We sell coding kits to schools through distributors, and every spring they set our quotes for a class set beside three others. We need a small two-wheeled robot car that children program with the micro:bit card they already own. It should follow a line, see a wall from 5 to 50 cm, answer an infrared remote, and have coloured lights and a buzzer. Plan on 60,000 a year. It is a cheap product, so every extra piece or minute of assembly has to earn its place.

It has to fit a 100 x 100 mm tray compartment, 55 mm high with the card out, and weigh under 150 g ready to run. Power is 4.5 V from household cells that children can change, about 2 W when driving. At least 0.25 m/s on fresh cells is lively enough. Children lean on things: allow 50 N pressed down on the middle of the battery area, and 50 N on the nose. They also hold a wheel while it is running. Hair and fluff must stay out of the gears, and a teacher should be able to change a motor with a screwdriver, no soldering.

The card's edge is 51.6 mm wide and 1.6 thick, with 40 contacts at 1.27 mm. Our accessories use six M3 threads: a front pair 54 mm apart, a second pair 28.5 mm behind it and a third 27 mm behind that, both 49 mm apart. Give it 2.54 mm pin ports for two servos and plug-in sensors, and USB-C for desk work. We have a board assembly line with hand soldering and a packing bench, and buy from the usual local firms: turned parts, mouldings in plastic and rubber, sheet metal, die castings, springs, printed boards, cartons and catalogue hardware.

## Design

**1. What the loads and speed ask for**

Ready to run, I expect 84 g of car plus about 45 g of cells and card: 129 g, or 1.27 N. The drive therefore needs little. Even if all that weight stood on the wheels with a friction of 1, each 43 mm tyre would slip at 1.27/2 x 21.5 = 14 N mm. The hard cases come from children: 50 N on the battery area, 50 N on the nose, and a wheel held while the motor pulls.

**2. The circuit board is the frame**

The card, ports, lights and sensors need a board nearly as large as the car. A moulded chassis under it would add a mould, screws and up to 81 x 85 x 2 mm of ABS, about 14 g, and carry nothing the board can't. So a 1.6 mm FR4 board, 81 x 85 mm, carries everything.

Its front corners run back at 45 degrees. Its tail narrows to 57 mm so that the wheels stand beside it, with 1.8 mm between board edge and tyre. Six M3 solder bushes on the underside give the accessory threads.

With 50 N at the centre and the wheels 69.6 mm apart, the board bends with 50 x 69.6/4 = 870 N mm. Across the tail, less its holes, about 35 mm of width remains: 870/(35 x 1.6²/6) = 58 MPa. Even trebled at a hole's edge that is 174, against about 345 for FR4.

**3. Three AAA cells above the axle**

AA cells last longer, but three of them need a tray about 50 mm from front to back. Between card socket and tail there are 46.6 mm. They also weigh about 34 g more, which takes the car to some 163 g. AAA cells fit in a tray of 52 x 37.6 x 12.5 mm.

The tray's middle lies 1 mm ahead of the axle, so a push there does not tip the car. Two 15 mm standoffs lift it over the motors, whose small boards reach 13 mm above the deck.

**4. Two geared motors, end to end**

At least 0.25 m/s on a 43 mm tyre asks for 111 rpm. A stock N20 motor with a 150:1 gearbox gives 133 rpm at 4.5 V, and 0.03 N m running against the 0.014 at which the tyre slips. It is 24 mm long without its shaft, so two fit in line across the tail with 8 mm between them for the plugs.

Soldered motor wires would be cheaper, but a teacher couldn't change them. Instead each motor carries a 1 mm adapter board with a two-pin angled header, which drops into a socket on the centre line. The sockets stand one behind the other, each 1.75 mm clear of both adapter boards.

An open strap would hold the motor but leave its gears bare. A moulded clip covers them and clamps the motor with crush ribs. Its pegs and screws stand in slots with 0.6 mm of float each way along the axle, so the plug alone sets that position and its pins aren't strained.

**5. A nose that slides sideways**

A swivelling castor swings round at each reversal and pushes the nose off its line, which spoils a child's "forward, then back". A fixed roller keeps straight runs straight and slides in turns.

Even with a quarter of the weight on it and a friction of 0.3, it resists a turn with 0.3 x 0.32 x 59.3 = 6 N mm. The wheels, at a friction of 0.6, give 0.6 x 0.95 x 34.8 = 20 N mm.

The roller is acetal, 12.2 mm across at a rounded crown, and snaps into a PA6 bracket under the nose. A 50 N press over the infrared receiver puts 48 N on it, 24 N per pin. Each 2.6 mm pin sees 24 x 1.5/1.73 = 21 MPa.

**6. Wheels that push on**

The ABS wheel has a D-shaped bore for the motor's flatted shaft, and two crush ribs are meant to hold it on without a screw. Their grip after creep and a motor change is to be tested. The rubber tyre is stretched 2.4 % over the rim, and six lugs key it against turning.

**7. What it sees and what it plugs into**

- An HC-SR04 rangefinder plugs in ahead of the card socket. Its cans clear the headlights by 1.8 mm.
- Three reflective probes, 10.5 mm apart, look down from 8.4 mm above the floor, behind the roller.
- The upright card socket has a slot of 52.2 x 1.8 mm. Legs soldered through the board take the card's leverage.
- Servo, I2C and I/O headers stand on the wings. USB-C sits on a slanted edge.

**8. Power and the one loose cable**

Driving takes about 0.5 A at full lights and speed, which the program is to bring down to 0.44 A. For moments, with both motors stalled and two servos moving, it takes 1.9 A. The plug is rated 2 A and the switch 3 A. A resettable fuse holds 1.1 A and trips by 2 A.

The only cable is the battery lead. Cleats under the tray keep a pull off its solder joints, and about 30 mm stays free so that the tray can be lifted before the plug is drawn. USB powers the card, sensors and lights, but not the motors.

**Making it at 60,000 a year**

- Boards: FR4, etched and routed, then reflowed and soldered.
- Clip, wheel, bracket, tray, axle and roller: injection moulded. Drafts are 0.75 to 3 degrees, and 3.5 where mould halves shut on each other. The roller is a second shot over its finned axle, because a solid 12 mm crown would have voids.
- Tyre: compression moulded in natural rubber.
- Plus plates, links and solder tags: stamped brass. Cell springs: coiled music wire.
- Bought: motors, rangefinder, connectors, electronic parts, standoffs, rivets and screws.

**Assembly and service**

1. Reflow the board with its bushes, then solder probes, sockets, headers and headlights.
2. Snap the roller into its bracket and screw the bracket on from above. Fit the standoffs.
3. Solder an adapter board to each motor, press the clip over it, lower both into the socket and drive two screws from below.
4. Solder the leads to the tags and rivet the contacts into the tray. Plug in the lead and screw the tray down.
5. Stretch on the tyres, push on the wheels and plug in the rangefinder.

To change a motor, take out the cells and two tray screws, lift the tray and draw its plug. Take out two clip screws, then lift the motor out of its socket. Its clip and wheel pull off and go on the spare.

**Check against the brief**

- Compartment of 100 x 100 x 55 mm: met, 81 x 89.4 x 45.6 mm over board, roller and rangefinder.
- Under 150 g: met by estimate, 129 g.
- 0.25 m/s: met on fresh cells, π x 0.043 x 133/60 = 0.30 m/s.
- 4.5 V, about 2 W: 0.5 x 4.5 = 2.25 W, slightly over. The program therefore has to dim the lights, and if need be give up some of the spare speed, to hold driving to 2/4.5 = 0.44 A. How far it has to go is to be measured.
- Cells changed by children: no tool needed, but the tipping described below has to be cured first.
- 50 N on the nose: met by calculation over the roller. Its pins' 21 MPa, doubled at the step, stays under acetal's 60 or so. Between the bracket's cheeks, a 12 mm strip of board alone sees 50 x 25.8/4/(12 x 1.6²/6) = 63 MPa, or 189 at the peg hole, also within FR4's strength. Pressed at a front corner, the car tips until a cheek meets the floor; that is to be tested.
- 50 N on the battery area: **missed**, at the gearmotor. Each wheel pushes up with 25 N, 6.9 mm outside the output bush. The shaft's 1 mm tail, 5.4 mm inside it, takes 25 x 6.9/5.4 = 32 N and about 890 MPa in bending. At 400 MPa the car takes about 22 N. I keep the stock motor for its price and easy swap, so each wheel needs a bearing of its own on the clip, near the tyre's middle and open below to let the clip go on over the shaft, which then only turns the wheel. The bearing's play, its wear and the wheel's hold on the shaft have to be worked out, and clip and wheel will cost more. The tray's floor is to be tested too.
- Held wheel: to be tested. At the stall torque of 0.12 N m, the edge of the wheel's flat is near ABS's yield point, so the wheel needs a stronger plastic, such as acetal. One stalled motor's 0.53 A doesn't trip the fuse: the heat from its 2.4 W has to be worked out, and a cut-off added if it is too much.
- Wall from 5 to 50 cm, line following and remote: to be tested.
- Coloured lights: met, with two headlights and four LEDs underneath.
- Buzzer: to be fed from the cells, with its own switch underneath. So far only the switch's peg holes are drawn; both parts have to be chosen, placed and tested.
- Hair and fluff: **missed**, at the hub. Clip and board close in the gears, but hair can still wind into the gap of about 0.5 mm between clip and hub. That gap, and any at the new bearing, has to be covered all round, or a child's hair can be caught and pulled. The cover's shape depends on the bearing, so the two have to be worked out together and then tested with hair and fluff.
- Card, accessory threads, ports and USB-C: met. The slot clears the 51.6 x 1.6 mm card and has 40 contacts at 1.27; the thread pairs are 54, 49 and 49 mm apart, in steps of 28.5 and 27; two servos plug in at 2.54.
- Motor change without solder: met. We sell the spare motor with its adapter board soldered on.
- Cost: not costed; parts and assembly minutes have to be priced before release.

Two more weak spots. The car rears above an estimated 3.8 m/s², so its program has to ramp the speed at 2 m/s² at most, which takes 0.30/2 = 0.15 s to full speed. It also tips back if the rear cell is pressed, since that cell lies 10.8 mm behind the axle. The tail needs a skid just clear of the floor to stop that.

The model that follows has no wheel bearings, covers against hair, tail skid or buzzer yet, and its wheels are still ABS. Before release the missing parts have to be designed and made, the wheels' plastic changed, the new bearing tried with 50 N on the tray, and the tests above passed.

design.py (build123d, millimetres) builds the pieces and their assembly, and ends with product, the parts list, where each made piece names the folder of its shop programs. Its other words: bodies: what moves as one, the first standing still; joins: how the copies of a body hold; joints: a tree, each at 0 in the pose drawn; stops: copies that meet at the end of a range; couples: gears, screws, belts and cables; rolls: how it runs on the floor; cables: drawn only; order: each copy with the way it comes from, and how far; show: about six seconds of the product at work; along: threaded on before the wire is fixed; yearly: how many are made in a year; spec: the ratings, loads, sizes and flows of such a product; drives: what moves each axis; tools: tool points with their payload. Part 1 of 2:

FILE: design.py
"""Micro:Maqueen a two-wheeled classroom robot whose circuit board is its frame.

The wheel axis runs along x at y = 0, the nose points to -y, and the robot's own left is +x.
"""
import math

from build123d import *


UP = (Align.CENTER, Align.CENTER, Align.MIN)
DOWN = (Align.CENTER, Align.CENTER, Align.MAX)
SIDES = (1, -1)  # left, right
DRAFT, RIM_DRAFT = 0.75, 1.5  # degrees, on the mouldings
SHUT_DRAFT = 3.5  # degrees, where a mould's cavity and core shut on each other
ROOT_R = 0.4  # in the mouldings' inside corners
LEAN, RIM_LEAN, SHUT_LEAN = (math.tan(math.radians(angle)) for angle in (DRAFT, RIM_DRAFT, SHUT_DRAFT))

# Gearmotor, N20 size
MOTOR_W, MOTOR_H = 12, 10
GEARBOX_L, CAN_L, CAP_L, CAN_WALL = 9, 15, 1.3, 0.4
MOTOR_L = GEARBOX_L + CAN_L
STALL_TORQUE = 0.12  # N m at 4.5 V
MOTOR_FACE = 28  # x of the gearbox's face plate
SHAFT_D, SHAFT_FLAT, SHAFT_L = 3, 2.5, 9.3
BOSS_D, BOSS_H, FACE_HOLES = 3.9, 0.6, 9
REAR_BOSS_D, ROTOR_SHAFT_D = 5, 1
TAG_APART, TAG_W, TAG_T, TAG_L = 7, 1.5, 0.3, 1.5
CAP_CRIMP_W, CAP_CRIMP_DEEP, TAG_EYE_D = 1.8, 0.8, 0.7
PLATE_T, MIDDLE_PLATE_Z, POST_D, POST_AT, POST_SCREW_D = 0.75, -5.85, 2.4, (3.55, -2.95), 2.4
MODULE, GEAR_PIN_D, SHAFT_TAIL_D, GEAR_PLAY = 0.15, 0.7, 1, 0.06
STAGES = [(12, 25), (11, 32), (14, 34), (13, 35), (10, 38)]  # pinion and wheel teeth, 150.58:1
PINION_SPANS = [(-8.2, -7.4), (-7.5, -6.3), (-6.4, -4.0), (-4.1, -2.85), (-3.0, -0.85)]  # along the shaft
WHEEL_SPANS = [(-8.1, -7.5), (-7.2, -6.4), (-4.9, -4.1), (-3.9, -3.0), (-2.75, -0.85)]
PIN_ANGLE = 33  # of the second gear's pin, from the motor's wide axis

# Wheel and tyre
TYRE_D, TYRE_W, TYRE_INNER_X, TYRE_SQUEEZE, SHOULDER_R = 43, 9, 30.3, 0.45, 0.6
BLOCKS, GROOVE_W, GROOVE_DEEP, GROOVE_SLANT, MIDDLE_GROOVE_W = 32, 1, 0.6, 30, 0.6
RIM_D, RIM_WALL, RIDGE_W, RIDGE_H = 38, 1.3, 2, 0.6
LUGS, LUG_W, LUG_DEEP = 6, 3, 2
FORKS, SPOKE_W, SPOKE_DEEP, PETAL_R, CROTCH_R = 5, 1.5, 3, 16.7, 15.5  # forked spokes, and how far the windows reach
LONG_SPOKE, SHORT_SPOKE = [(2.5, 0), (10.5, -23), (18, -41)], [(2.5, 14), (10.5, 5), (18, -4)]  # radius and angle
HUB_D, HUB_PROUD = 6.2, 0.6
BORE_PLAY, BORE_CRUSH = 0.06, 0.15  # the D bore's flat drives, and a crush rib at each side stands this far into the shaft
WEB_Z = (TYRE_W + RIDGE_W) / 2  # the spokes' back and the mould's parting
AXLE_Z = TYRE_D / 2

# Main board
BOARD_T = 1.6
DECK = AXLE_Z - MOTOR_H / 2  # the board's top
BELLY = DECK - BOARD_T
NOSE_Y, NOSE_HALF, WING_HALF, WING_BACK_Y = -61, 19.5, 40.5, -23.5
TAIL_HALF, TAIL_Y = 28.5, 24
SLANT = 45  # of the front corners
FRONT_CORNER_R, REAR_CORNER_R = 3, 2
BUSH_AT = [(s * x, y) for x, y in ((27, -45), (24.5, -16.5), (24.5, 10.5)) for s in SIDES]
BUSH_HOLE, BUSH_D, BUSH_H, BUSH_RING_D = 4.2, 5.5, 1.5, 5
BUSH_LAND_D = 6.6  # pasted land under the flange
CLIP_PAD_X, CLIP_PAD_Y, CLIP_PAD_HOLE = [s * x for s in SIDES for x in (11, 18.2, 25.4)], 17.3, 3.5
M3_CLEAR, M2_CLEAR = 3.2, 2.4
TAPPING_L = 9.5  # of the screws in plastics
BOSS_L = TAPPING_L - BOARD_T + 0.4  # so that their points stay inside
PEG_D, PEG_H, PEG_HOLE = 1.2, 1.2, 1.4

# Roller and bracket
ROLLER_Y, ROLLER_D, ROLLER_END_D, ROLLER_BODY_L = -59.3, 12.2, 4.2, 23
ROLLER_CROWN_R, ROLLER_SLOPE, ROLLER_KNEE_D, ROLLER_KNEE_R = 7.8, 33, 5.2, 6
ROLLER_PIN_D, ROLLER_L, ROLLER_CHAMFER = 2.6, 30, 0.3
FIN_D, FIN_PITCH, FIN_T, FIN_DRAFT = (7.2, 8.6, 7.2), 3.2, 1.2, 3  # on the axle, under the roller's skin
ROLLER_Z = ROLLER_D / 2
ROLLER_DROP = BELLY - ROLLER_Z
CHEEK_INNER, CHEEK_OUTER, CHEEK_HALF, CHEEK_H, GUSSET_L = 11.7, 14.1, 3, 10.7, 7
SEAT_PLAY, SEAT_MOUTH, SEAT_THROAT, SEAT_SLIT, SLIT_TOP = 0.25, 1.9, 1.1, 1, 2.5
BRACKET_T, BRACKET_L, BRACKET_CORNER = 1.5, 12.8, 4
ARCH_Y, ARCH_PEAK, ARCH_FOOT, ARCH_R = 0.6, 1.2, 6.6, 11
BRACKET_SCREW_X, BRACKET_SCREW_Y = 8, -53.7
BRACKET_BOSS_D, BRACKET_BOSS_H, BRACKET_TIP_D, BRACKET_PILOT = 5.8, 5.6, 3.8, 2.3

# Motor clip, which also covers the gears
CLIP_WALL, CLIP_LIP, CLIP_L, CLIP_PLAY = 1.2, 1, 21, 0.1
FORK_PLAY, FORK_FLARE = 0.15, 0.4  # round the shaft's boss
EAR_X, EAR_Y, EAR_D, EAR_H, EAR_PILOT = -14, 9, 4.8, BOSS_L, 1.75
CLIP_RIBS_APART, CLIP_RIB_L, CLIP_HEADROOM = 5.8, 2.2, 0.1  # crush ribs on the can's flat
SIDE_RIB_X, SIDE_RIB_L = -19, 4.8  # and on its sides
CLIP_CRUSH, CRUSH_RIB_SIDE = 0.15, 0.6  # by which each stands into the can, and its flank
REST_X, REST_T, REST_L, REST_GAP = -2.8, 1.2, 8, 0.25  # rib under the battery holder's end wall
CLIP_PEG_X = -7
CLIP_PEG_Y = MOTOR_W / 2 + 0.85
CLIP_FLOAT = 0.6  # each way along the axle: pegs and screws stand in slots, so that the plug alone places the motor

# Headers and sockets, 2.54 mm pitch with 0.64 mm square pins
PITCH, PIN, PIN_OUT, PIN_TAIL, PIN_HOLE = 2.54, 0.64, 6, 3, 1
SOCKET_W, SOCKET_H, SOCKET_DEEP, SOCKET_SLOT = 2.5, 8.5, 6.5, 0.7
PIN_GRIP = 0.04  # by which bars and socket contacts are narrower than their pins
PIN_BEND = 1.2  # from the bar of an angled header to its pins' corner
PORT_BACK_Y, IO_X, I2C_X, SERVO_X = -25.8, -36, 31.4, 37

# Motor adapter board
ADAPTER_T, ADAPTER_LOW, ADAPTER_HIGH, ADAPTER_BORE = 1, -4.7, 8, 5.2
TAG_SLOT = (0.7, 1.9)
ADAPTER_X = MOTOR_FACE - MOTOR_L - ADAPTER_T  # its inner face
MOTOR_SOCKET_Y = 3  # the sockets stand one behind the other on the centre line, 1.75 clear of both adapters
ADAPTER_PIN_Y, MOTOR_BAR_H, MOTOR_PIN_L = 6.5, 1.5, 9  # the angled header's low bar lies on the adapter
MOTOR_PIN_Z = MOTOR_H / 2 + ADAPTER_PIN_Y
ADAPTER_PINS = [(x - MOTOR_SOCKET_Y, ADAPTER_PIN_Y) for x in (-PITCH / 2, PITCH / 2)]

# Battery holder for three AAA cells, IEC LR03: 10.5 x 44.5
CELL_D, BAY_PITCH = 10.5, 11.8
HOLDER_L, HOLDER_W, HOLDER_H, HOLDER_Y = 52, 37.6, 12.5, -1
FLOOR_T, END_WALL, SIDE_WALL, RIB_T, CELL_SEAT = 1.2, 1.6, 1.05, 0.7, 1.8
CELL_Z = CELL_SEAT + CELL_D / 2
CURL_R, NOTCH_Z, TAB_FROM, TAB_TO, TAB_CORNER_R = 2.9, 8, 9.6, 22, 0.8
TAB_LIP = 0.6  # beyond the curl: a cell has to bend the tabs 0.5 to 0.9 to pass the dividers
TAB_WINDOW = 0.1  # by which the room under a tab is longer at each end, at the top
DIVIDER = [(11, 3.6), (17, 5), (25, 10)]  # x and height
SADDLE_X, SADDLE_H = 13, 3.4
SCREW_PAD_D, SCREW_PAD_H, SINK_D = 7.6, 1.6, 6.3  # countersink ISO 15065 for M3; the heads lie 0.2 under the cells
FOOT_D, FOOT_H, COLLAR_H = 9, 0.6, 0.8  # under the floor, on the standoffs
RAMP_W, RAMP_PROUD, RAMP_ANGLE, RAMP_WINDOW = 4.4, 0.6, 25, 1.5  # lead-in over each plus plate
RECESS_DEEP, RECESS_W, RIVET_HOLE = 0.6, 5.4, 2.1
STRIP_T, STRIP_W, TAG_TAIL_W, WIRE_HOLE = 0.3, 5, 2.6, 1
LEAD_DROP = 2.3  # the tags' eyes stand free this far under the floor, where the leads run
TAG_TAIL_L = CELL_Z + LEAD_DROP
PLUS_D, PLUS_T = 6, 0.5
RIVET_D, RIVET_HEAD_D, RIVET_HEAD_H, RIVET_BORE, RIVET_ROLL_D = 2, 3.6, 0.6, 1.4, 3
RIVET_GRIP = PLUS_T + END_WALL - RECESS_DEEP + STRIP_T
SPRING_WIRE, SPRING_EYE_R, SPRING_BASE_R, SPRING_TIP_R, SPRING_PITCH, SPRING_TURNS = 0.5, 1.35, 3.4, 2.2, 2.5, 4
STANDOFF_H, STANDOFF_AF, STANDOFF_APART = 15, 5.5, 23
HOLDER_Z = DECK + STANDOFF_H + FOOT_H
HOLDER_SCREW_L, HOLDER_SCREW_HEAD_D, HOLDER_SCREW_HEAD_H = 8, 5.5, 1.65  # ISO 7046 M3
STANDOFF_AT = [(0, HOLDER_Y + s * STANDOFF_APART / 2) for s in SIDES]
LEAD_D, CLEAT_SIZE, CLEAT_GAP = 1, (2.4, 0.8, 3.1), 0.8  # 26 AWG leads, and the cleats that pinch them
RED_CLEATS = [(20, -BAY_PITCH, 180), (15.5, -1, 90)]  # x and y on the holder, and the lead's heading
BLACK_CLEATS = [(-20, BAY_PITCH, 0), (-7, 17.2, 0), (7.5, 6.5, 270)]

# Card socket for the micro:bit edge connector: 40 contacts at 1.27, card 51.6 x 1.6
CARD_Y, CARD_SOCKET_L, CARD_SOCKET_W, CARD_SOCKET_H = -25.4, 56.8, 5.6, 10.4
CARD_SLOT_L, CARD_SLOT_W, CARD_SLOT_DEEP = 52.2, 1.8, 7.6
CARD_CONTACTS, CARD_PITCH, CARD_CONTACT_W, CARD_TAIL = 40, 1.27, 0.6, 0.8
CARD_CONTACT_T, CARD_ROOT_Z, CARD_BOW_Z, CARD_TIP_Z = 0.25, 1, 7.3, 9
CARD_GAP = 1.15  # from the bows to the back wall: a card of 1.44 to 1.76 bends each 0.3 to 0.6, with 0.3 to 0.6 N
CARD_LOCKS, CARD_LOCK_LEG, CARD_LOCK_H, CARD_LOCK_HOLE = (54.4, 3.2), (0.5, 0.9), 4, 1.2  # legs soldered through the board

# Ultrasonic rangefinder HC-SR04
SONAR_L, SONAR_H, SONAR_T, SONAR_Z, SONAR_SOCKET_Y = 45, 20, 1.2, 35.6, -36
SONAR_HOLE_D, SONAR_HOLES, SONAR_PIN_Y = 1.6, (42.2, 17.2), -8.5
SONAR_Y = SONAR_SOCKET_Y - PIN_BEND - PITCH - SONAR_T  # its front face
EYE_APART, EYE_D, EYE_L, EYE_MOUTH, EYE_WALL = 26, 16, 12, 12.8, 0.5
MESH_PITCH, MESH_WIRE = 0.7, 0.1
CRYSTAL_L, CRYSTAL_W, CRYSTAL_H, CRYSTAL_Y, CRYSTAL_BASE = 9.6, 3.6, 3.5, 7.3, (10.8, 3.4, 0.3)
SONAR_VIA_D = 0.4
SONAR_VIAS = [(-21, 6.3), (-18.8, 8.8), (-15.3, 8.2), (-5.3, 3.2), (-4.8, -2.4), (-4.8, -4.3), (-4.5, 4.6), (-2.6, -6.4), (-2, 4.5),
              (2.4, -4.5), (3.6, -0.4), (4.7, 1), (5, -6.7), (21.6, -0.3)]

# Lights, sensors and controls on the main board
LAMP_X, LAMP_Y, LAMP_RISE, LAMP_D, LAMP_L, LAMP_FLANGE_D = 16, -49.7, 5.1, 8, 10.8, 9
LAMP_LEAD_PITCH, LAMP_LEAD_BACK, LEAD_SQUARE, LEAD_HOLE = 1.5, 2.2, 0.5, 0.8
PROBE_X, PROBE_Y, PROBE_PINS, PROBE_SIZE = (10.5, 0, -10.5), -42, (2.5, 3), (4.9, 6.4, 6.5)
IR_Y, IR_SIZE, IR_LEADS = -56.4, (4, 4.8, 2.6), (5.4, 2.54)
BUTTON_Y, BUTTON_SIZE, BUTTON_LEADS = -49.2, (3.8, 4.6, 1.6), (4.5, 3)
LIGHT_SENSOR_X, LIGHT_SENSOR_Y, LIGHT_SENSOR_L = 26, -50.5, 2.2
GLOW_SIZE, GLOW_H, GLOW_LEADS, GLOW_ALONG, GLOW_INSET, GLOW_REAR_X = 5, 1.6, (4.9, 3.3), 6, 4.2, 24
USB_W, USB_H, USB_L, USB_SHELL, USB_ALONG = 8.94, 3.16, 7.3, 0.3, 25.2  # USB Type-C receptacle, mouth 8.34 x 2.56
USB_LEG_X, USB_LEGS, USB_SLOT_W, USB_PEG_AT, USB_PEG_HOLE = 4.32, ((3.13, 1.7), (-1.05, 1.2)), 0.6, (2.89, 2.6), 0.65
USB_DENTS, USB_DENT_D, USB_CRIMP = (4, 1.3), 0.9, (1.6, 0.7)  # in its top: the plug's stops, and the crimps that hold the tongue
SWITCH_Y, SWITCH_SIZE, SWITCH_LEVER, SWITCH_TRAVEL = 20.55, (12.7, 6.9, 8), (4, 3, 4), 4
SWITCH_PITCH, SWITCH_HOLE = 4.7, 1.6
INLET_AT, INLET_SIZE, INLET_PITCH, INLET_HOLE, PLUG_H = (15, -18), (5.9, 4.5, 6), 2, 0.75, 2  # JST PH
MUTE_AT, MUTE_PEGS, MUTE_PEG_HOLE = (-17, -32), 3, 0.9  # the buzzer's switch, underneath


def polar(radius, angle):
    return radius * math.cos(math.radians(angle)), radius * math.sin(math.radians(angle))


def row(count, pitch=PITCH):
    return [(k - (count - 1) / 2) * pitch for k in range(count)]


def grid(apart):
    return [(sx * apart[0] / 2, sy * apart[1] / 2) for sx in SIDES for sy in SIDES]


def on_slant(side, along, inset):
    """A place beside a slanted front edge: along it from the nose, and in from it."""
    (ax, ay), (ix, iy) = polar(along, SLANT), polar(inset, SLANT + 90)
    return side * (NOSE_HALF + ax + ix), NOSE_Y + ay + iy


def port_rows(x, count):
    return [(x, PORT_BACK_Y - k * PITCH) for k in range(count)]


IO_ROWS, SERVO_ROWS, I2C_ROWS = port_rows(IO_X, 3), port_rows(SERVO_X, 3), port_rows(I2C_X, 4)
USB_AT = on_slant(-1, USB_ALONG, USB_L / 2)
USB_PLACE = Pos(*USB_AT) * Rot(0, 0, -SLANT)
GLOW_AT = [(*on_slant(1, GLOW_ALONG, GLOW_INSET), SLANT), (GLOW_REAR_X, 0, 90), (-GLOW_REAR_X, 0, 90), (*on_slant(-1, GLOW_ALONG, GLOW_INSET), -SLANT)]
MOTOR_SCREW_AT = [(s * (MOTOR_FACE + EAR_X), t * EAR_Y) for s in SIDES for t in SIDES]
CLIP_PEG_AT = [(s * (MOTOR_FACE + CLIP_PEG_X), t * CLIP_PEG_Y) for s in SIDES for t in SIDES]
MOTOR_SOCKET_AT = [(0, s * MOTOR_SOCKET_Y) for s in SIDES]
BRACKET_SCREW_AT = [(s * BRACKET_SCREW_X, BRACKET_SCREW_Y) for s in SIDES]
BRACKET_PEG_Y = (IR_Y, BUTTON_Y)  # the pegs end under these two parts


# ---------------------------------------------------------------- boards
def board_outline():
    corner_y = NOSE_Y + (WING_HALF - NOSE_HALF) * math.tan(math.radians(SLANT))
    half = [(NOSE_HALF, NOSE_Y), (WING_HALF, corner_y), (WING_HALF, WING_BACK_Y), (TAIL_HALF, WING_BACK_Y), (TAIL_HALF, TAIL_Y)]
    with BuildSketch() as outline:
        Polygon(*half, *[(-x, y) for x, y in reversed(half)], align=None)
        fillet(outline.vertices().filter_by_position(Axis.Y, WING_BACK_Y, TAIL_Y), REAR_CORNER_R)
        fillet([v for v in outline.vertices() if v.Y < corner_y + 0.1], FRONT_CORNER_R)
    return outline.sketch


def make_main_board():
    ports = [(x + dx, y) for rows, count in ((IO_ROWS, 3), (SERVO_ROWS, 2), (I2C_ROWS, 2)) for x, y in rows for dx in row(count)]
    sockets = [(dx, SONAR_SOCKET_Y) for dx in row(4)] + [(x, y + dy) for x, y in MOTOR_SOCKET_AT for dy in row(2)]
    lamps = [(s * LAMP_X + dx, LAMP_Y + LAMP_LEAD_BACK) for s in SIDES for dx in row(4, LAMP_LEAD_PITCH)]
    probes = [(x + dx, PROBE_Y + dy) for x in PROBE_X for dx, dy in grid(PROBE_PINS)]
    holes = [
        (BUSH_HOLE, BUSH_AT),
        (CLIP_PAD_HOLE, [(x, CLIP_PAD_Y) for x in CLIP_PAD_X]),
        (M3_CLEAR, BRACKET_SCREW_AT + STANDOFF_AT),
        (PEG_HOLE, [(0, y) for y in BRACKET_PEG_Y]),
        (CARD_LOCK_HOLE, [(x, CARD_Y + y) for x, y in grid(CARD_LOCKS)]),
        (PIN_HOLE, ports + sockets),
        (LEAD_HOLE, lamps + probes),
        (SWITCH_HOLE, [(x, SWITCH_Y) for x in row(3, SWITCH_PITCH)]),
        (INLET_HOLE, [(INLET_AT[0] + dx, INLET_AT[1]) for dx in row(2, INLET_PITCH)]),
        (MUTE_PEG_HOLE, [(MUTE_AT[0] + dx, MUTE_AT[1]) for dx in row(2, MUTE_PEGS)]),
    ]
    with BuildPart() as board:
        extrude(board_outline(), amount=BOARD_T)
        with BuildSketch():
            for diameter, places in holes:
                with Locations(*places):
                    Circle(diameter / 2)
            for width, places in ((M2_CLEAR, MOTOR_SCREW_AT), (PEG_HOLE, CLIP_PEG_AT)):
                with Locations(*places):
                    SlotCenterToCenter(2 * CLIP_FLOAT, width)
            with Locations(USB_PLACE):
                for y, length in USB_LEGS:
                    with Locations(*[(s * USB_LEG_X, y) for s in SIDES]):
                        SlotOverall(length, USB_SLOT_W, rotation=90)
                with Locations(*[(s * USB_PEG_AT[0], USB_PEG_AT[1]) for s in SIDES]):
                    Circle(USB_PEG_HOLE / 2)
        extrude(amount=BOARD_T, mode=Mode.SUBTRACT)
    return board.part


def adapter_outline():
    with BuildSketch() as outline:
        with Locations((0, (ADAPTER_LOW + ADAPTER_HIGH) / 2)):
            RectangleRounded(MOTOR_W, ADAPTER_HIGH - ADAPTER_LOW, 1)
    return outline.sketch


def make_adapter_board():
    """Lies on the motor's end cap; the origin is on the motor's axis."""
    with BuildPart() as board:
        extrude(adapter_outline(), amount=ADAPTER_T)
        with BuildSketch():
            Circle(ADAPTER_BORE / 2)
            with GridLocations(TAG_APART, 0, 2, 1):
                SlotOverall(TAG_SLOT[1], TAG_SLOT[0], rotation=90)
            with Locations(*ADAPTER_PINS):
                Circle(PIN_HOLE / 2)
        extrude(amount=ADAPTER_T, mode=Mode.SUBTRACT)
    return board.part


# ---------------------------------------------------------------- wheel
def spoke_window(spokes, reach, corner_r):
    """The opening between two swept spokes."""
    with BuildSketch() as window:
        Circle(reach)
        Circle(HUB_D / 2 + 1, mode=Mode.SUBTRACT)
        for spoke in spokes:
            with BuildLine(mode=Mode.PRIVATE):
                line = ThreePointArc(*[polar(r, a) for r, a in spoke])
            SlotArc(line, SPOKE_W, mode=Mode.SUBTRACT)
        add(window.faces().sort_by(SortBy.AREA)[0], mode=Mode.REPLACE)
        fillet([v for v in window.vertices() if math.hypot(v.X, v.Y) < reach - 0.1], 0.5)
        fillet([v for v in window.vertices() if abs(math.hypot(v.X, v.Y) - reach) < 0.01 and abs(v.Y) > 0.01], corner_r)
    return window.sketch


def make_wheel():
    """The axle is z; z = 0 is the inner side."""
    rim, hub = RIM_D / 2, HUB_D / 2
    ridge_z, face_z = WEB_Z - RIDGE_W, WEB_Z + SPOKE_DEEP
    bore_floor = MOTOR_FACE + SHAFT_L - TYRE_INNER_X
    bore_r, bore_flat = (SHAFT_D + BORE_PLAY) / 2, SHAFT_FLAT - SHAFT_D / 2
    next_short = [(r, a - 360 / FORKS) for r, a in SHORT_SPOKE]
    with BuildPart() as wheel:
        with BuildSketch(Plane.XZ) as section:
            Polygon(
                (0, -HUB_PROUD), (hub - WEB_Z * RIM_LEAN, -HUB_PROUD), (hub, WEB_Z), (rim - RIM_WALL - WEB_Z * RIM_LEAN, WEB_Z), (rim - RIM_WALL, 0),
                (rim - ridge_z * RIM_LEAN, 0), (rim, ridge_z), (rim + RIDGE_H - RIDGE_W * RIM_LEAN, ridge_z + RIDGE_H), (rim + RIDGE_H, WEB_Z), (rim, WEB_Z),
                (rim - ridge_z * RIM_LEAN, TYRE_W), (rim - RIM_WALL, TYRE_W), (rim - RIM_WALL - 0.5, face_z), (hub, face_z), (hub - 0.7, TYRE_W), (0, TYRE_W),
                align=None)
            fillet(section.vertices().group_by(Axis.Y)[-1].sort_by(Axis.X)[1:], 0.4)
            fillet([v for v in section.vertices() if abs(v.Y - WEB_Z) < 0.01 and v.X < rim - 0.1], ROOT_R)
        revolve(axis=Axis.Z)
        with BuildSketch(Plane.XY.offset(WEB_Z)):
            with PolarLocations(0, FORKS):
                add(spoke_window((LONG_SPOKE, next_short), PETAL_R, 2))
                add(spoke_window((LONG_SPOKE, SHORT_SPOKE), CROTCH_R, 0.6))
        extrude(amount=SPOKE_DEEP, mode=Mode.SUBTRACT)
        tops = wheel.faces().filter_by(Plane.XY).filter_by_position(Axis.Z, face_z - 0.01, face_z + 0.01)[0]
        fillet([e for w in tops.inner_wires() if len(w.edges()) > 2 for e in w.edges()], 0.4)
        with BuildSketch(Plane.XY.offset(LUG_DEEP)):  # notches for the tyre's lugs
            with PolarLocations(rim, LUGS):
                Rectangle(3 * RIM_WALL, LUG_W)
        extrude(amount=-LUG_DEEP, taper=-RIM_DRAFT, mode=Mode.SUBTRACT)
        with BuildSketch(Plane.XY.offset(bore_floor)):  # D bore for the N20's 3 mm flatted shaft
            Circle(bore_r)
            with Locations((0, bore_flat)):
                Rectangle(SHAFT_D, SHAFT_D, align=(Align.CENTER, Align.MIN), mode=Mode.SUBTRACT)
        extrude(amount=-bore_floor - HUB_PROUD, mode=Mode.SUBTRACT)
        with Locations((0, 0, -HUB_PROUD)):
            Cone(bore_r + 0.4, bore_r - 0.6, 1, align=UP, mode=Mode.SUBTRACT)  # lead-in
        with Locations((0, 0, bore_floor)):
            with PolarLocations(SHAFT_D / 2 - BORE_CRUSH, 2):
                add(crush_rib(bore_floor))  # these keep the wheel on; they lie square to the flat, clear of the torque
    return wheel.part


def make_tyre():
    """Its bore is 2.4 % under the rim's size."""
    outer, inner, middle = TYRE_D / 2, RIM_D / 2 - TYRE_SQUEEZE, TYRE_W / 2
    ridge_z = WEB_Z - RIDGE_W
    with BuildPart() as tyre:
        with BuildSketch(Plane.XZ) as section:
            Polygon((inner, 0), (outer, 0), (outer, TYRE_W), (inner, TYRE_W), (inner, WEB_Z), (inner + RIDGE_H, WEB_Z),
                    (inner + RIDGE_H, ridge_z + RIDGE_H), (inner, ridge_z), align=None)
            fillet(section.vertices().group_by(Axis.X)[-1], SHOULDER_R)
            with Locations((outer, middle)):
                Rectangle(2 * GROOVE_DEEP + 0.2, MIDDLE_GROOVE_W, mode=Mode.SUBTRACT)
        revolve(axis=Axis.Z)
        for side in SIDES:  # two staggered rows of slanted grooves
            with PolarLocations(outer, BLOCKS, start_angle=side * 90 / BLOCKS):
                with Locations(Location((0, 0, middle), (90 - side * (90 - GROOVE_SLANT), 0, 0))):
                    Box(2 * GROOVE_DEEP + 0.1, GROOVE_W, middle + 1.2, align=UP, mode=Mode.SUBTRACT)
        with BuildSketch():  # lugs that key it to the rim
            with PolarLocations(RIM_D / 2 - RIM_WALL, LUGS):
                Rectangle(RIM_WALL + 0.1, LUG_W - 0.1, align=(Align.MIN, Align.CENTER))
        extrude(amount=LUG_DEEP)
    return tyre.part


# ---------------------------------------------------------------- roller
def make_roller_axle():
    """Lies along x. Its fins fill the crown, so that the roller that is moulded over them has thin and even walls."""
    pin = ROLLER_PIN_D / 2
    with BuildPart() as axle:
        with BuildSketch() as section:
            Rectangle(ROLLER_L, pin, align=(Align.CENTER, Align.MIN))
            chamfer(section.vertices().group_by(Axis.Y)[-1], ROLLER_CHAMFER)
            for x, diameter in zip(row(len(FIN_D), FIN_PITCH), FIN_D):
                root = FIN_T + diameter * math.tan(math.radians(FIN_DRAFT))
                with Locations((x, 0)):
                    Trapezoid(root, diameter / 2, 90 - FIN_DRAFT, align=(Align.CENTER, Align.MIN))
            fillet([v for v in section.vertices() if v.Y > pin - 0.01 and abs(v.X) < ROLLER_BODY_L / 2], ROOT_R)
        revolve(axis=Axis.X)
    return axle.part


def roller_outside():
    """Crown, straight flanks and hollow knees, about x."""
    shoulder, slope = ROLLER_BODY_L / 2, math.radians(ROLLER_SLOPE)
    peak = ROLLER_D / 2 + ROLLER_CROWN_R * (1 / math.cos(slope) - 1)
    knee = (peak - ROLLER_KNEE_D / 2) / math.tan(slope)
    half = [(shoulder, 0), (shoulder, ROLLER_END_D / 2), (knee, ROLLER_KNEE_D / 2)]
    with BuildPart() as outside:
        with BuildSketch() as section:
            Polygon(*half, (0, peak), *[(-x, r) for x, r in reversed(half)], align=None)
            fillet(section.vertices().group_by(Axis.Y)[-2], ROLLER_KNEE_R)
            fillet(section.vertices().group_by(Axis.Y)[-1], ROLLER_CROWN_R)
        revolve(axis=Axis.X)
    return outside.part


def make_roller():
    """In one shot the crown would be 12 thick and have voids: it is a second shot over its axle"""
    with BuildPart() as roller:
        add(roller_outside())
        add(make_roller_axle(), mode=Mode.SUBTRACT)
    return roller.part


def roller_seat():
    """The keyhole of a cheek, seen along the axle: a flared mouth, the seat, and a slit that lets the prongs spring."""
    with BuildSketch() as seat:
        with Locations((0, -ROLLER_DROP)):
            Circle((ROLLER_PIN_D + SEAT_PLAY) / 2)
        mouth = [(SEAT_MOUTH / 2, -ROLLER_DROP), (SEAT_MOUTH / 2, -ROLLER_DROP - SEAT_THROAT), (ROLLER_PIN_D / 2 + 0.2, -CHEEK_H)]
        Polygon(*[(-y, z) for y, z in mouth], *reversed(mouth), align=None)
        with Locations((0, -(SLIT_TOP + ROLLER_DROP) / 2)):
            SlotOverall(ROLLER_DROP - SLIT_TOP, SEAT_SLIT, rotation=90)
    return seat.sketch


def make_roller_bracket():
    """z = 0 bears on the board's underside, and the roller's axle lies below the x axis."""
    screws = [(x, y - ROLLER_Y) for x, y in BRACKET_SCREW_AT]
    foot = CHEEK_HALF - CHEEK_H * LEAN
    with BuildPart() as bracket:
        with BuildSketch(Plane.YZ.offset(CHEEK_INNER)) as cheek:
            Polygon((-CHEEK_HALF, 0), (-foot, -CHEEK_H), (foot, -CHEEK_H), (CHEEK_HALF, -ARCH_FOOT), (GUSSET_L, -BRACKET_T), (GUSSET_L, 0), align=None)
            fillet(cheek.vertices().group_by(Axis.Y)[0], 0.8)
            add(roller_seat(), mode=Mode.SUBTRACT)
        extrude(amount=CHEEK_OUTER - CHEEK_INNER)
        with BuildSketch(Plane.XZ):  # draft on the cheek's inner face
            Polygon((CHEEK_INNER, 0), (CHEEK_INNER, -CHEEK_H), (CHEEK_INNER + CHEEK_H * LEAN, -CHEEK_H), align=None)
        extrude(amount=GUSSET_L, both=True, mode=Mode.SUBTRACT)
        mirror(about=Plane.YZ)
        with BuildSketch() as plate:
            with Locations((0, ARCH_Y)):
                Rectangle(2 * CHEEK_OUTER, BRACKET_L - ARCH_Y, align=(Align.CENTER, Align.MIN))
            chamfer(plate.vertices().group_by(Axis.Y)[-1], BRACKET_CORNER)
        extrude(amount=-BRACKET_T)
        with BuildPart():  # the wall that arches over the roller
            with BuildSketch():
                with Locations((0, ARCH_Y)):
                    Rectangle(2 * CHEEK_INNER + 1, BRACKET_T, align=(Align.CENTER, Align.MIN))
            extrude(amount=-ARCH_FOOT, taper=DRAFT)
            with BuildSketch(Plane.XZ) as arch:
                Polygon((0, -ARCH_PEAK), (-CHEEK_INNER, -ARCH_FOOT), (CHEEK_INNER, -ARCH_FOOT), align=None)
                fillet(arch.vertices().sort_by(Axis.Y)[-1], ARCH_R)
            extrude(amount=GUSSET_L, both=True, mode=Mode.SUBTRACT)
        with BuildSketch():
            with Locations(*screws):
                Circle(BRACKET_BOSS_D / 2)
        extrude(amount=-BRACKET_BOSS_H, taper=DRAFT)
        with Locations(*[(x, y - BRACKET_BOSS_D / 2, 0) for x, y in screws]):  # webs from the bosses to the wall
            Box(BRACKET_BOSS_D - 1, 2.4, 2 * BRACKET_T, align=DOWN)
        roots = bracket.edges().filter_by_position(Axis.Z, -BRACKET_T - 0.01, -BRACKET_T + 0.01)
        fillet(roots.filter_by(GeomType.CIRCLE).filter_by_position(Axis.Y, screws[0][1], BRACKET_L), ROOT_R)
        with Locations(*[(x, y, -BOSS_L) for x, y in screws]):  # round the screws' points the bosses taper, to clear the roller
            Cone(BRACKET_TIP_D / 2, BRACKET_BOSS_D / 2 - BRACKET_BOSS_H * LEAN, BOSS_L - BRACKET_BOSS_H, align=UP)
            Cone(BRACKET_PILOT / 2 + BOSS_L * LEAN / 2, BRACKET_PILOT / 2 - BOSS_L * LEAN / 2, BOSS_L, align=UP, mode=Mode.SUBTRACT)
        with Locations(*screws):
            Cone(BRACKET_PILOT / 2 - 0.1, BRACKET_PILOT / 2 + 0.3, 0.4, align=DOWN, mode=Mode.SUBTRACT)
        with Locations(*[(0, y - ROLLER_Y) for y in BRACKET_PEG_Y]):
            Cylinder(PEG_D / 2, PEG_H, align=UP)
        chamfer(bracket.edges().group_by(Axis.Z)[-1], 0.3)
    return bracket.part


# ---------------------------------------------------------------- motor clip
def crush_rib(length):
    """A sharp rib with its crest on the z axis and its foot toward +x; it hangs from z = 0 and ends in a ramp."""
    with BuildPart() as rib:
        with BuildSketch():
            Polygon((0, 0), polar(CRUSH_RIB_SIDE, -30), polar(CRUSH_RIB_SIDE, 30), align=None)
        extrude(amount=-length)
        with BuildSketch(Plane.XZ):
            Polygon((0, -length), (0.4, -length), (0, 0.8 - length), align=None)
        extrude(amount=1, both=True, mode=Mode.SUBTRACT)
    return rib.part


def clip_outside():
    """The clip before it is hollowed. z = 0 bears on the board, and x = 0 is the gearbox's face."""
    top = MOTOR_H + CLIP_HEADROOM + CLIP_WALL
    half = MOTOR_W / 2 + CLIP_PLAY + CLIP_WALL + top * LEAN
    front = CLIP_PLAY + CLIP_LIP + top * LEAN
    with BuildPart() as outside:
        with BuildSketch():
            with Locations((front, 0)):
                Rectangle(CLIP_L + front, 2 * half, align=(Align.MAX, Align.CENTER))
        extrude(amount=top, taper=DRAFT)
        fillet(outside.edges().filter_by(Axis.X).group_by(Axis.Z)[-1], CLIP_WALL)
        with BuildSketch(Plane.YZ.offset(-GEARBOX_L - CLIP_WALL)):  # shoulders that follow the round can
            with Locations((0, MOTOR_H / 2 + 2)):
                Rectangle(3 * half, MOTOR_H, align=(Align.CENTER, Align.MIN))
            with Locations((0, MOTOR_H / 2)):
                Circle(half + 0.3, mode=Mode.SUBTRACT)
        extrude(amount=-CLIP_L, mode=Mode.SUBTRACT)
        with BuildSketch(Plane.XZ):  # the open end leans further
            Polygon((-CLIP_L, 0), (top * SHUT_LEAN - CLIP_L, top), (-CLIP_L, top), align=None)
        extrude(amount=2 * half, both=True, mode=Mode.SUBTRACT)
        with BuildSketch():
            with Locations((EAR_X, 0)):
                SlotCenterToCenter(2 * EAR_Y, EAR_D, rotation=90)
        extrude(amount=EAR_H, taper=DRAFT)
        with BuildSketch(Plane.XY.offset(top)):  # takes the push when a cell is put in
            with Locations((REST_X, 0)):
                SlotOverall(REST_L, REST_T, rotation=90)
        extrude(amount=HOLDER_Z - DECK - REST_GAP - top, taper=DRAFT)
    return outside.part


def clip_fork():
    """The opening round the shaft's boss, seen along the axle."""
    half = BOSS_D / 2 + FORK_PLAY
    with BuildSketch() as fork:
        with Locations((0, MOTOR_H / 2)):
            Circle(half)
        Polygon((-half - FORK_FLARE, 0), (half + FORK_FLARE, 0), (half, MOTOR_H / 2), (-half, MOTOR_H / 2), align=None)
    return fork.sketch


def make_motor_clip():
    half, spread, roof = MOTOR_W / 2 + CLIP_PLAY, MOTOR_H * LEAN, MOTOR_H + CLIP_HEADROOM
    with BuildPart() as clip:
        add(clip_outside())
        with BuildSketch(Plane.XY.offset(roof)):  # pocket for the N20's gearbox, 12 x 10 x 9
            with Locations((-GEARBOX_L / 2, 0)):
                Rectangle(GEARBOX_L + 2 * CLIP_PLAY, 2 * half)
        extrude(amount=-roof, taper=-DRAFT, mode=Mode.SUBTRACT)
        fillet(clip.edges().filter_by(Axis.X).filter_by_position(Axis.Z, roof - 0.01, roof + 0.01).filter_by_position(Axis.Y, -half - 0.1, half + 0.1), ROOT_R)
        with BuildSketch(Plane.YZ.offset(-GEARBOX_L / 2)):  # tunnel for the can
            with Locations((0, MOTOR_H / 2)):
                Circle(half)
                Rectangle(2 * half, MOTOR_H + 2 * CLIP_HEADROOM, mode=Mode.INTERSECT)
            Polygon((-half - spread, 0), (half + spread, 0), (half, MOTOR_H / 2), (-half, MOTOR_H / 2), align=None)
        extrude(amount=-CLIP_L, mode=Mode.SUBTRACT)
        with Locations(*[Pos(EAR_X - CLIP_RIB_L / 2, y, MOTOR_H - CLIP_CRUSH) * Rot(0, -90, 0) for y in row(2, CLIP_RIBS_APART)]):
            add(crush_rib(CLIP_RIB_L))  # the screws draw these down on the can
        with Locations(*[Pos(SIDE_RIB_X, s * (MOTOR_W / 2 - CLIP_CRUSH), (MOTOR_H + SIDE_RIB_L) / 2) * Rot(0, 0, s * 90) for s in SIDES]):
            add(crush_rib(SIDE_RIB_L))  # these keep the motor in the clip when it is lifted out
        with BuildSketch(Plane.YZ):
            add(clip_fork())
        extrude(amount=2 * CLIP_LIP, mode=Mode.SUBTRACT)
        with Locations(*[(EAR_X, s * EAR_Y) for s in SIDES]):
            Cone(EAR_PILOT / 2 + EAR_H * LEAN / 2, EAR_PILOT / 2 - EAR_H * LEAN / 2, EAR_H, align=UP, mode=Mode.SUBTRACT)
            Cone(EAR_PILOT / 2 + 0.35, EAR_PILOT / 2 - 0.05, 0.4, align=UP, mode=Mode.SUBTRACT)
        with Locations(*[(CLIP_PEG_X, s * CLIP_PEG_Y) for s in SIDES]):
            Cylinder(PEG_D / 2, PEG_H, align=DOWN)
        chamfer(clip.edges().group_by(Axis.Z)[0], 0.3)
    return clip.part


# ---------------------------------------------------------------- battery holder
CURL_Z = HOLDER_H - CURL_R
CURL_Y = HOLDER_W / 2 - CURL_Z * LEAN - CURL_R
TAB_Y = CURL_Y - TAB_LIP
HOLDER_INSIDE = HOLDER_L / 2 - END_WALL
RAMP_Z = CELL_Z + PLUS_D / 2 + 0.1
PLUS_BAYS = [Pos(0, BAY_PITCH), Pos(0, -BAY_PITCH), Rot(0, 0, 180)]


def tab_windows():
    """The rooms under the four tabs that hold the cells in, open through the floor."""
    inner = CURL_R - SIDE_WALL
    with BuildPart() as windows:
        with BuildSketch(Plane.YZ):
            with BuildLine():
                Polyline((CURL_Y, CURL_Z + inner), (TAB_Y, CURL_Z + inner), (TAB_Y - (CURL_Z + inner) * SHUT_LEAN, 0),
                         (HOLDER_W / 2 - SIDE_WALL, 0), (CURL_Y + inner, CURL_Z))
                CenterArc((CURL_Y, CURL_Z), inner, 0, 90)
            make_face()
        extrude(amount=HOLDER_INSIDE)
        with BuildSketch(Plane.XZ):
            start, end, spread = TAB_FROM - TAB_WINDOW, TAB_TO + TAB_WINDOW, HOLDER_H * SHUT_LEAN
            Polygon((start - spread, 0), (end + spread, 0), (end, HOLDER_H), (start, HOLDER_H), align=None)
        extrude(amount=-HOLDER_W, mode=Mode.INTERSECT)
        mirror(about=Plane.YZ)
        mirror(about=Plane.XZ)
    return windows.part


def ramp_strip(outline):
    """An outline in x and z at the left end wall, as wide as a ramp, with leaning sides."""
    half, spread = RAMP_W / 2, HOLDER_H * SHUT_LEAN
    with BuildPart() as strip:
        with BuildSketch(Plane.XZ):
            Polygon(*[(HOLDER_INSIDE + x, z) for x, z in outline], align=None)
        extrude(amount=RAMP_W, both=True)
        with BuildSketch(Plane.YZ):
            Polygon((-half - spread, 0), (half + spread, 0), (half, HOLDER_H), (-half, HOLDER_H), align=None)
        extrude(amount=HOLDER_L, mode=Mode.INTERSECT)
    return strip.part


def ramp_windows():
    """The rooms under the three ramps, in which the plus plates sit, open through the floor."""
    outline = [(-RAMP_WINDOW - RAMP_Z * SHUT_LEAN, 0), (CELL_Z * LEAN, 0), ((CELL_Z - RAMP_Z) * LEAN, RAMP_Z), (-RAMP_WINDOW, RAMP_Z)]
    with BuildPart() as windows:
        with Locations(*PLUS_BAYS):
            add(ramp_strip(outline))
    return windows.part


def contact_recesses():
    """Seats of link, tag and rivets in the left end wall; the right one has the same, turned round."""
    with BuildPart() as recesses:
        with BuildSketch(Plane.YZ.offset(HOLDER_L / 2)):
            with Locations((BAY_PITCH / 2, CELL_Z)):
                SlotCenterToCenter(BAY_PITCH, RECESS_W)
            with Locations((-BAY_PITCH, CELL_Z)):
                Circle(RECESS_W / 2)
                Rectangle(TAG_TAIL_W + 0.4, CELL_Z, align=(Align.CENTER, Align.MAX))
        extrude(amount=-RECESS_DEEP)
        with BuildSketch(Plane.YZ.offset(HOLDER_L / 2)):
            with Locations(*[(y, CELL_Z) for y in row(3, BAY_PITCH)]):
                Circle(RIVET_HOLE / 2)
        extrude(amount=-END_WALL - 0.2)
    return recesses.part


def make_battery_holder():
    """The origin is the middle of the underside; the cells lie along x."""
    half, inner = HOLDER_W / 2, CURL_R - SIDE_WALL
    screws = [(x, y - HOLDER_Y) for x, y in STANDOFF_AT]
    with BuildPart() as holder:
        with BuildSketch(Plane.YZ) as trough:  # floor and long walls, curled in at the top
            with BuildLine():
                Polyline((0, FLOOR_T), (0, 0), (half, 0), (CURL_Y + CURL_R, CURL_Z))
                CenterArc((CURL_Y, CURL_Z), CURL_R, 0, 90)
                Polyline((CURL_Y, HOLDER_H), (TAB_Y, HOLDER_H), (TAB_Y, CURL_Z + inner), (CURL_Y, CURL_Z + inner))
                CenterArc((CURL_Y, CURL_Z), inner, 0, 90)
                Polyline((CURL_Y + inner, CURL_Z), (CURL_Y + inner - CURL_Z * LEAN, FLOOR_T), (0, FLOOR_T))
            make_face()
            fillet(trough.vertices().group_by(Axis.Y)[1].sort_by(Axis.X)[-1], ROOT_R)
            mirror(about=Plane.YZ)
        extrude(amount=HOLDER_L / 2, both=True)
        with BuildSketch(Plane.XZ) as notches:  # finger notch in the middle, and one at each corner
            top, high, wall = HOLDER_H + 0.05, HOLDER_H + 1, HOLDER_INSIDE + 0.3
            Polygon((0, NOTCH_Z), (TAB_FROM - 0.5, NOTCH_Z), (TAB_FROM + 0.1, top), (TAB_TO - 0.1, top), (TAB_TO + 0.3, NOTCH_Z),
                    (wall, NOTCH_Z), (wall, high), (0, high), align=None)
            fillet(notches.vertices().group_by(Axis.Y)[1], TAB_CORNER_R)
            fillet(notches.vertices().group_by(Axis.Y)[0].sort_by(Axis.X)[-2:], 1.1)
            fillet(notches.vertices().group_by(Axis.Y)[0].sort_by(Axis.X)[1], 1.6)
            mirror(about=Plane.YZ)
        extrude(amount=HOLDER_W, both=True, mode=Mode.SUBTRACT)
        with BuildPart():  # end walls
            with BuildSketch(Plane.YZ.offset(HOLDER_L / 2)) as end:
                Polygon((-half, 0), (half, 0), (half - HOLDER_H * LEAN, HOLDER_H), (-half + HOLDER_H * LEAN, HOLDER_H), align=None)
                fillet(end.vertices().group_by(Axis.Y)[-1], 0.8)
            extrude(amount=-2 * END_WALL)
            with BuildSketch(Plane.XZ) as bay:
                Polygon((0, FLOOR_T), *[(HOLDER_INSIDE + (z - CELL_Z) * LEAN, z) for z in (FLOOR_T, HOLDER_H)], (0, HOLDER_H), align=None)
                fillet(bay.vertices().group_by(Axis.Y)[0].sort_by(Axis.X)[-1], ROOT_R)
            extrude(amount=HOLDER_W, both=True, mode=Mode.SUBTRACT)
            mirror(about=Plane.YZ)
        with BuildPart():  # dividers, which fall away from the end walls
            with BuildSketch():
                with Locations(((DIVIDER[0][0] + DIVIDER[-1][0]) / 2, BAY_PITCH / 2)):
                    Rectangle(DIVIDER[-1][0] - DIVIDER[0][0], RIB_T + 0.15)
            extrude(amount=HOLDER_H, taper=DRAFT)
            with BuildSketch(Plane.XZ):
                with BuildLine():
                    ThreePointArc(*DIVIDER)
                    Polyline(DIVIDER[-1], (DIVIDER[-1][0], HOLDER_H), (DIVIDER[0][0], HOLDER_H), DIVIDER[0])
                make_face()
            extrude(amount=-HOLDER_W, mode=Mode.SUBTRACT)
            mirror(about=Plane.YZ)
            mirror(about=Plane.XZ)
        for s in SIDES:  # saddles under the cells
            with BuildSketch(Plane.YZ.offset(s * SADDLE_X)):
                Rectangle(HOLDER_W - SIDE_WALL, SADDLE_H, align=(Align.CENTER, Align.MIN))
                with Locations(*[(y, CELL_Z + 0.1) for y in row(3, BAY_PITCH)]):
                    Circle(CELL_D / 2 + 0.1, mode=Mode.SUBTRACT)
            extrude(amount=RIB_T / 2, both=True)
        with Locations(*screws):
            Cone(SCREW_PAD_D / 2 + 0.3, SCREW_PAD_D / 2, SCREW_PAD_H, align=UP)
            Cone(FOOT_D / 2 - 0.3, FOOT_D / 2, FOOT_H + COLLAR_H, align=DOWN)
        with Locations(*[(x, y, -FOOT_H) for x, y in screws]):  # collars that find the standoffs
            Cone(0.6 * STANDOFF_AF + 0.3, 0.6 * STANDOFF_AF, COLLAR_H, align=DOWN, mode=Mode.SUBTRACT)
        with Locations(*[(x, y, SCREW_PAD_H) for x, y in screws]):
            CounterSinkHole(M3_CLEAR / 2, SINK_D / 2, SCREW_PAD_H + FOOT_H, 90)
        with BuildSketch():  # cleats, which keep a pull on the leads off the solder tags, and the leads off standoffs and ribs
            with Locations(*[Pos(x, y) * Rot(0, 0, heading) for x, y, heading in RED_CLEATS + BLACK_CLEATS]):
                with GridLocations(0, CLEAT_GAP + CLEAT_SIZE[1], 1, 2):
                    SlotOverall(*CLEAT_SIZE[:2])
        extrude(amount=-CLEAT_SIZE[2], taper=DRAFT)
        knee = RAMP_Z + 0.2
        crest = (HOLDER_H - knee) * math.tan(math.radians(RAMP_ANGLE)) - RAMP_PROUD
        with Locations(*PLUS_BAYS):  # ramps that lead a cell's shoulder and pip over the plus plate's edge
            add(ramp_strip([(-RAMP_PROUD, 0), (END_WALL / 2, 0), (END_WALL / 2, HOLDER_H), (-RAMP_PROUD, HOLDER_H)]))
            add(ramp_strip([(-RAMP_PROUD, knee), (crest, HOLDER_H), (-RAMP_PROUD, HOLDER_H)]), mode=Mode.SUBTRACT)
        add(ramp_windows(), mode=Mode.SUBTRACT)
        add(tab_windows(), mode=Mode.SUBTRACT)
        with PolarLocations(0, 2):
            add(contact_recesses(), mode=Mode.SUBTRACT)
    return holder.part


def spring_coils():
    """The cell spring from its eye on, as arcs of (degrees, radius, pitch): eye, way out, base coil, cone, tip."""
    step = (SPRING_BASE_R - SPRING_TIP_R) / (2 * SPRING_TURNS)
    cone = [(180, SPRING_BASE_R - (k + 0.5) * step, SPRING_PITCH) for k in range(2 * SPRING_TURNS)]
    return [(270, SPRING_EYE_R, 0), (180, (SPRING_EYE_R + SPRING_BASE_R) / 2, 0), (180, SPRING_BASE_R, 0), *cone, (270, SPRING_TIP_R, 0)]


def make_cell_spring():
    """Stands free on z = 0; the longest cell presses it from 10.5 down to 3.2, with about 6 N."""
    angle, at = 90, Vector(0, SPRING_EYE_R, SPRING_WIRE / 2)
    points = [at]
    for sweep_angle, radius, pitch in spring_coils():
        centre = at - Vector(*polar(radius, angle))
        points += [centre + Vector(*polar(radius, angle + a), pitch * a / 360) for a in range(30, sweep_angle + 1, 30)]
        angle, at = angle + sweep_angle, points[-1]
    with BuildPart() as spring:
        with BuildLine():
            path = Spline(*points)
        with BuildSketch(Plane(path @ 0, z_dir=path % 0)):
            Circle(SPRING_WIRE / 2)
        sweep(path=path)
    return spring.part


def make_plus_plate():
    with BuildPart() as plate:
        Cylinder(PLUS_D / 2, PLUS_T, align=UP)
        Hole(RIVET_HOLE / 2)
    return plate.part


def make_cell_link():
    with BuildPart() as link:
        with BuildSketch():
            SlotCenterToCenter(BAY_PITCH, STRIP_W)
            with GridLocations(BAY_PITCH, 0, 2, 1):
                Circle(RIVET_HOLE / 2, mode=Mode.SUBTRACT)
        extrude(amount=STRIP_T)
    return link.part

def tag_outline():
    with BuildSketch() as outline:
        Circle(STRIP_W / 2)
        with Locations((0, -TAG_TAIL_L / 2)):
            SlotCenterToCenter(TAG_TAIL_L, TAG_TAIL_W, rotation=90)
        fillet(outline.vertices().filter_by_position(Axis.Y, -STRIP_W / 2, -1), 0.5)
    return outline.sketch


def make_solder_tag():
    with BuildPart() as tag:
        extrude(tag_outline(), amount=STRIP_T)
        Hole(RIVET_HOLE / 2)
        with Locations((0, -TAG_TAIL_L)):
            Hole(WIRE_HOLE / 2)
    return tag.part


def make_rivet():
    """As set: the domed head stands on z = 0, and the tip is rolled over."""
    shank, bore, end = RIVET_D / 2, RIVET_BORE / 2, -RIVET_GRIP - 0.3
    with BuildPart() as rivet:
        with BuildSketch(Plane.XZ):
            with BuildLine():
                Polyline((0, RIVET_HEAD_H), (0, -1.2), (bore, -1.4), (bore, end), (RIVET_ROLL_D / 2, end), (RIVET_ROLL_D / 2, -RIVET_GRIP),
                         (shank, -RIVET_GRIP), (shank, 0), (RIVET_HEAD_D / 2, 0), (RIVET_HEAD_D / 2, 0.15))
                TangentArc((0, RIVET_HEAD_H), (RIVET_HEAD_D / 2, 0.15), tangent=(1, 0))
            make_face()
        revolve(axis=Axis.Z)
    return rivet.part


# ---------------------------------------------------------------- fasteners
def cross_recess(top, width, deep):
    with BuildPart() as recess:
        with Locations((0, 0, top)):
            Cone(width / 8, width / 2, deep, align=DOWN)
        with BuildSketch(Plane.XY.offset(top)):
            Rectangle(2 * width, width / 4.5)
            Rectangle(width / 4.5, 2 * width)
        extrude(amount=-deep, mode=Mode.INTERSECT)
    return recess.part


def pan_screw(d, length, head_d, head_h, tip_d, tip_l):
    with BuildPart() as screw:
        with BuildSketch(Plane.XZ):
            with BuildLine():
                rim, crown = (head_d / 2, 0.42 * head_h), (0.26 * head_d, head_h)
                Polyline(crown, (0, head_h), (0, -length), (tip_d / 2, -length), (d / 2, tip_l - length), (d / 2, 0), (head_d / 2, 0), rim)
                TangentArc(rim, crown, tangent=(0, 1))
            make_face()
        revolve(axis=Axis.Z)
        add(cross_recess(head_h, 0.56 * head_d, 0.7 * head_h), mode=Mode.SUBTRACT)
    return screw.part


def make_bracket_screw():
    return pan_screw(d=2.9, length=TAPPING_L, head_d=5.5, head_h=2.3, tip_d=0.6, tip_l=2.3)


def make_motor_screw():
    return pan_screw(d=2.2, length=TAPPING_L, head_d=4.2, head_h=1.8, tip_d=0.4, tip_l=1.8)


def make_standoff_screw():
    return pan_screw(d=3, length=6, head_d=5.6, head_h=2.4, tip_d=2.3, tip_l=0.35)


def make_holder_screw():
    with BuildPart() as screw:
        Cone(1.5, 1.5 + HOLDER_SCREW_HEAD_H, HOLDER_SCREW_HEAD_H, align=DOWN)
        Cylinder(HOLDER_SCREW_HEAD_D / 2, HOLDER_SCREW_HEAD_H, align=DOWN, mode=Mode.INTERSECT)
        Cylinder(1.5, HOLDER_SCREW_L, align=DOWN)
        chamfer(screw.edges().group_by(Axis.Z)[0], 0.35)
        add(cross_recess(0, 3, 1.6), mode=Mode.SUBTRACT)
    return screw.part


def make_standoff():
    with BuildPart() as standoff:
        Cylinder(0.59 * STANDOFF_AF, STANDOFF_H, align=UP)
        chamfer(standoff.edges().filter_by(GeomType.CIRCLE), 0.08 * STANDOFF_AF)
        with BuildSketch():
            RegularPolygon(STANDOFF_AF / 2, 6, major_radius=False, rotation=30)
        extrude(amount=STANDOFF_H, mode=Mode.INTERSECT)
        Hole(1.5)
    return standoff.part


def make_threaded_bush():
    """Soldered into the board from below; z = 0 is its shoulder."""
    with BuildPart() as bush:
        Cylinder(BUSH_D / 2, BUSH_H, align=DOWN)
        Cylinder(BUSH_HOLE / 2 - 0.05, BOARD_T, align=UP)
        Hole(1.5)
        chamfer(bush.edges().group_by(Axis.Z)[-1], 0.2)
    return bush.part


# ---------------------------------------------------------------- gearmotor: z is the shaft, z = 0 the face plate, x the wide axis
def gear_centres():
    """Where rotor, four compound gears and output turn."""
    first, second, third = (MODULE * sum(stage) / 2 for stage in STAGES[:3])
    spread = math.degrees(math.acos((first**2 + third**2 - second**2) / (2 * first * third)))
    return [(0, 0), polar(first, PIN_ANGLE + spread), polar(third, PIN_ANGLE), (0, 0), polar(third, PIN_ANGLE + 180), (0, 0)]


GEAR_AT = gear_centres()
PLATE_Z = (-PLATE_T, MIDDLE_PLATE_Z, -GEARBOX_L)
CAP_Z = CAP_L - MOTOR_L


def gear_teeth(stage, wheel):
    """The outline of one stage's pinion or wheel, turned so that the two are in mesh."""
    count = STAGES[stage][wheel]
    (x0, y0), (x1, y1) = GEAR_AT[stage], GEAR_AT[stage + 1]
    phase = math.degrees(math.atan2(y1 - y0, x1 - x0)) + wheel * (180 + 180 / count)
    pitch = MODULE * count / 2
    flank = [(pitch - 1.25 * MODULE, 0.6 * MODULE), (pitch, 0.62 * MODULE), (pitch + 0.9 * MODULE, 0.25 * MODULE)]
    tooth = [(r, -half) for r, half in flank] + flank[::-1]
    with BuildSketch() as teeth:
        Polygon(*[polar(r, phase + 360 * k / count + math.degrees(half / r)) for k in range(count) for r, half in tooth], align=None)
    return teeth.sketch


def toothed(stage, wheel):
    low, high = (WHEEL_SPANS if wheel else PINION_SPANS)[stage]
    with BuildPart() as gear:
        with BuildSketch(Plane.XY.offset(low)):
            add(gear_teeth(stage, wheel))
        extrude(amount=high - low)
    return gear.part


def compound_gear(number, pin_d=GEAR_PIN_D):
    with BuildPart() as gear:
        add(toothed(number - 1, True))
        add(toothed(number, False))
        Hole((pin_d + GEAR_PLAY) / 2)
    return gear.part


def make_first_gear():
    return compound_gear(1)


def make_second_gear():
    return compound_gear(2)


def make_third_gear():
    return compound_gear(3, SHAFT_TAIL_D)


def make_fourth_gear():
    return compound_gear(4)


def make_output_shaft():
    with BuildPart() as shaft:
        add(toothed(4, True))
        with Locations((0, 0, SHAFT_L)):
            Cylinder(SHAFT_D / 2, SHAFT_L - WHEEL_SPANS[4][1], align=DOWN)
        chamfer(shaft.edges().group_by(Axis.Z)[-1], 0.3)
        Cylinder(SHAFT_TAIL_D / 2, -MIDDLE_PLATE_Z, align=DOWN)  # the third gear idles on this tail
        with Locations((0, SHAFT_FLAT - SHAFT_D / 2, BOSS_H + 0.4)):
            Box(SHAFT_D, SHAFT_D, SHAFT_L, align=(Align.CENTER, Align.MIN, Align.MIN), mode=Mode.SUBTRACT)
    return shaft.part


def head_seam(d):
    with BuildPart() as seam:
        Cylinder(d / 2 + 0.1, 0.2, align=DOWN)
        Hole(d / 2)
    return seam.part


def make_gearbox_frame():
    with BuildPart() as frame:
        with BuildSketch(*[Plane.XY.offset(z) for z in PLATE_Z]):
            RectangleRounded(MOTOR_W, MOTOR_H, 0.8)
        extrude(amount=PLATE_T)
        with Locations((*GEAR_AT[2], MIDDLE_PLATE_Z)):  # the second gear's pinion passes the middle plate
            Cylinder(1.45, PLATE_T, align=UP, mode=Mode.SUBTRACT)
        with Locations(*[(s * POST_AT[0], s * POST_AT[1]) for s in SIDES]):
            Cylinder(POST_D / 2, GEARBOX_L, align=DOWN)
        for number, low, high in ((1, -GEARBOX_L, MIDDLE_PLATE_Z), (2, -GEARBOX_L, 0), (4, MIDDLE_PLATE_Z, 0)):
            with Locations((*GEAR_AT[number], low)):
                Cylinder(GEAR_PIN_D / 2, high - low, align=UP)
                Cylinder(0.55, WHEEL_SPANS[number - 1][0] - 0.05 - low, align=UP)  # collar under the gear
        Cylinder(BOSS_D / 2, BOSS_H, align=UP)  # output bush
        Cylinder((SHAFT_D + GEAR_PLAY) / 2, 2 * PLATE_T, mode=Mode.SUBTRACT)
        with GridLocations(FACE_HOLES, 0, 2, 1):
            Cylinder(0.8, PLATE_T, align=DOWN, mode=Mode.SUBTRACT)
        with Locations((0, 0, MIDDLE_PLATE_Z)):
            Cylinder((SHAFT_TAIL_D + GEAR_PLAY) / 2, PLATE_T, align=UP, mode=Mode.SUBTRACT)
        with Locations((0, 0, -GEARBOX_L)):
            Cylinder(1.3, PLATE_T, align=UP, mode=Mode.SUBTRACT)
        with Locations(*[(s * POST_AT[0], s * POST_AT[1]) for s in SIDES]):
            add(head_seam(POST_SCREW_D), mode=Mode.SUBTRACT)
            add(cross_recess(0, 0.65 * POST_SCREW_D, 0.6), mode=Mode.SUBTRACT)
    return frame.part


def can_section(inset=0.0):
    with BuildSketch() as section:
        Circle(MOTOR_W / 2 - inset)
        Rectangle(2 * MOTOR_W, MOTOR_H - 2 * inset, mode=Mode.INTERSECT)
    return section.sketch
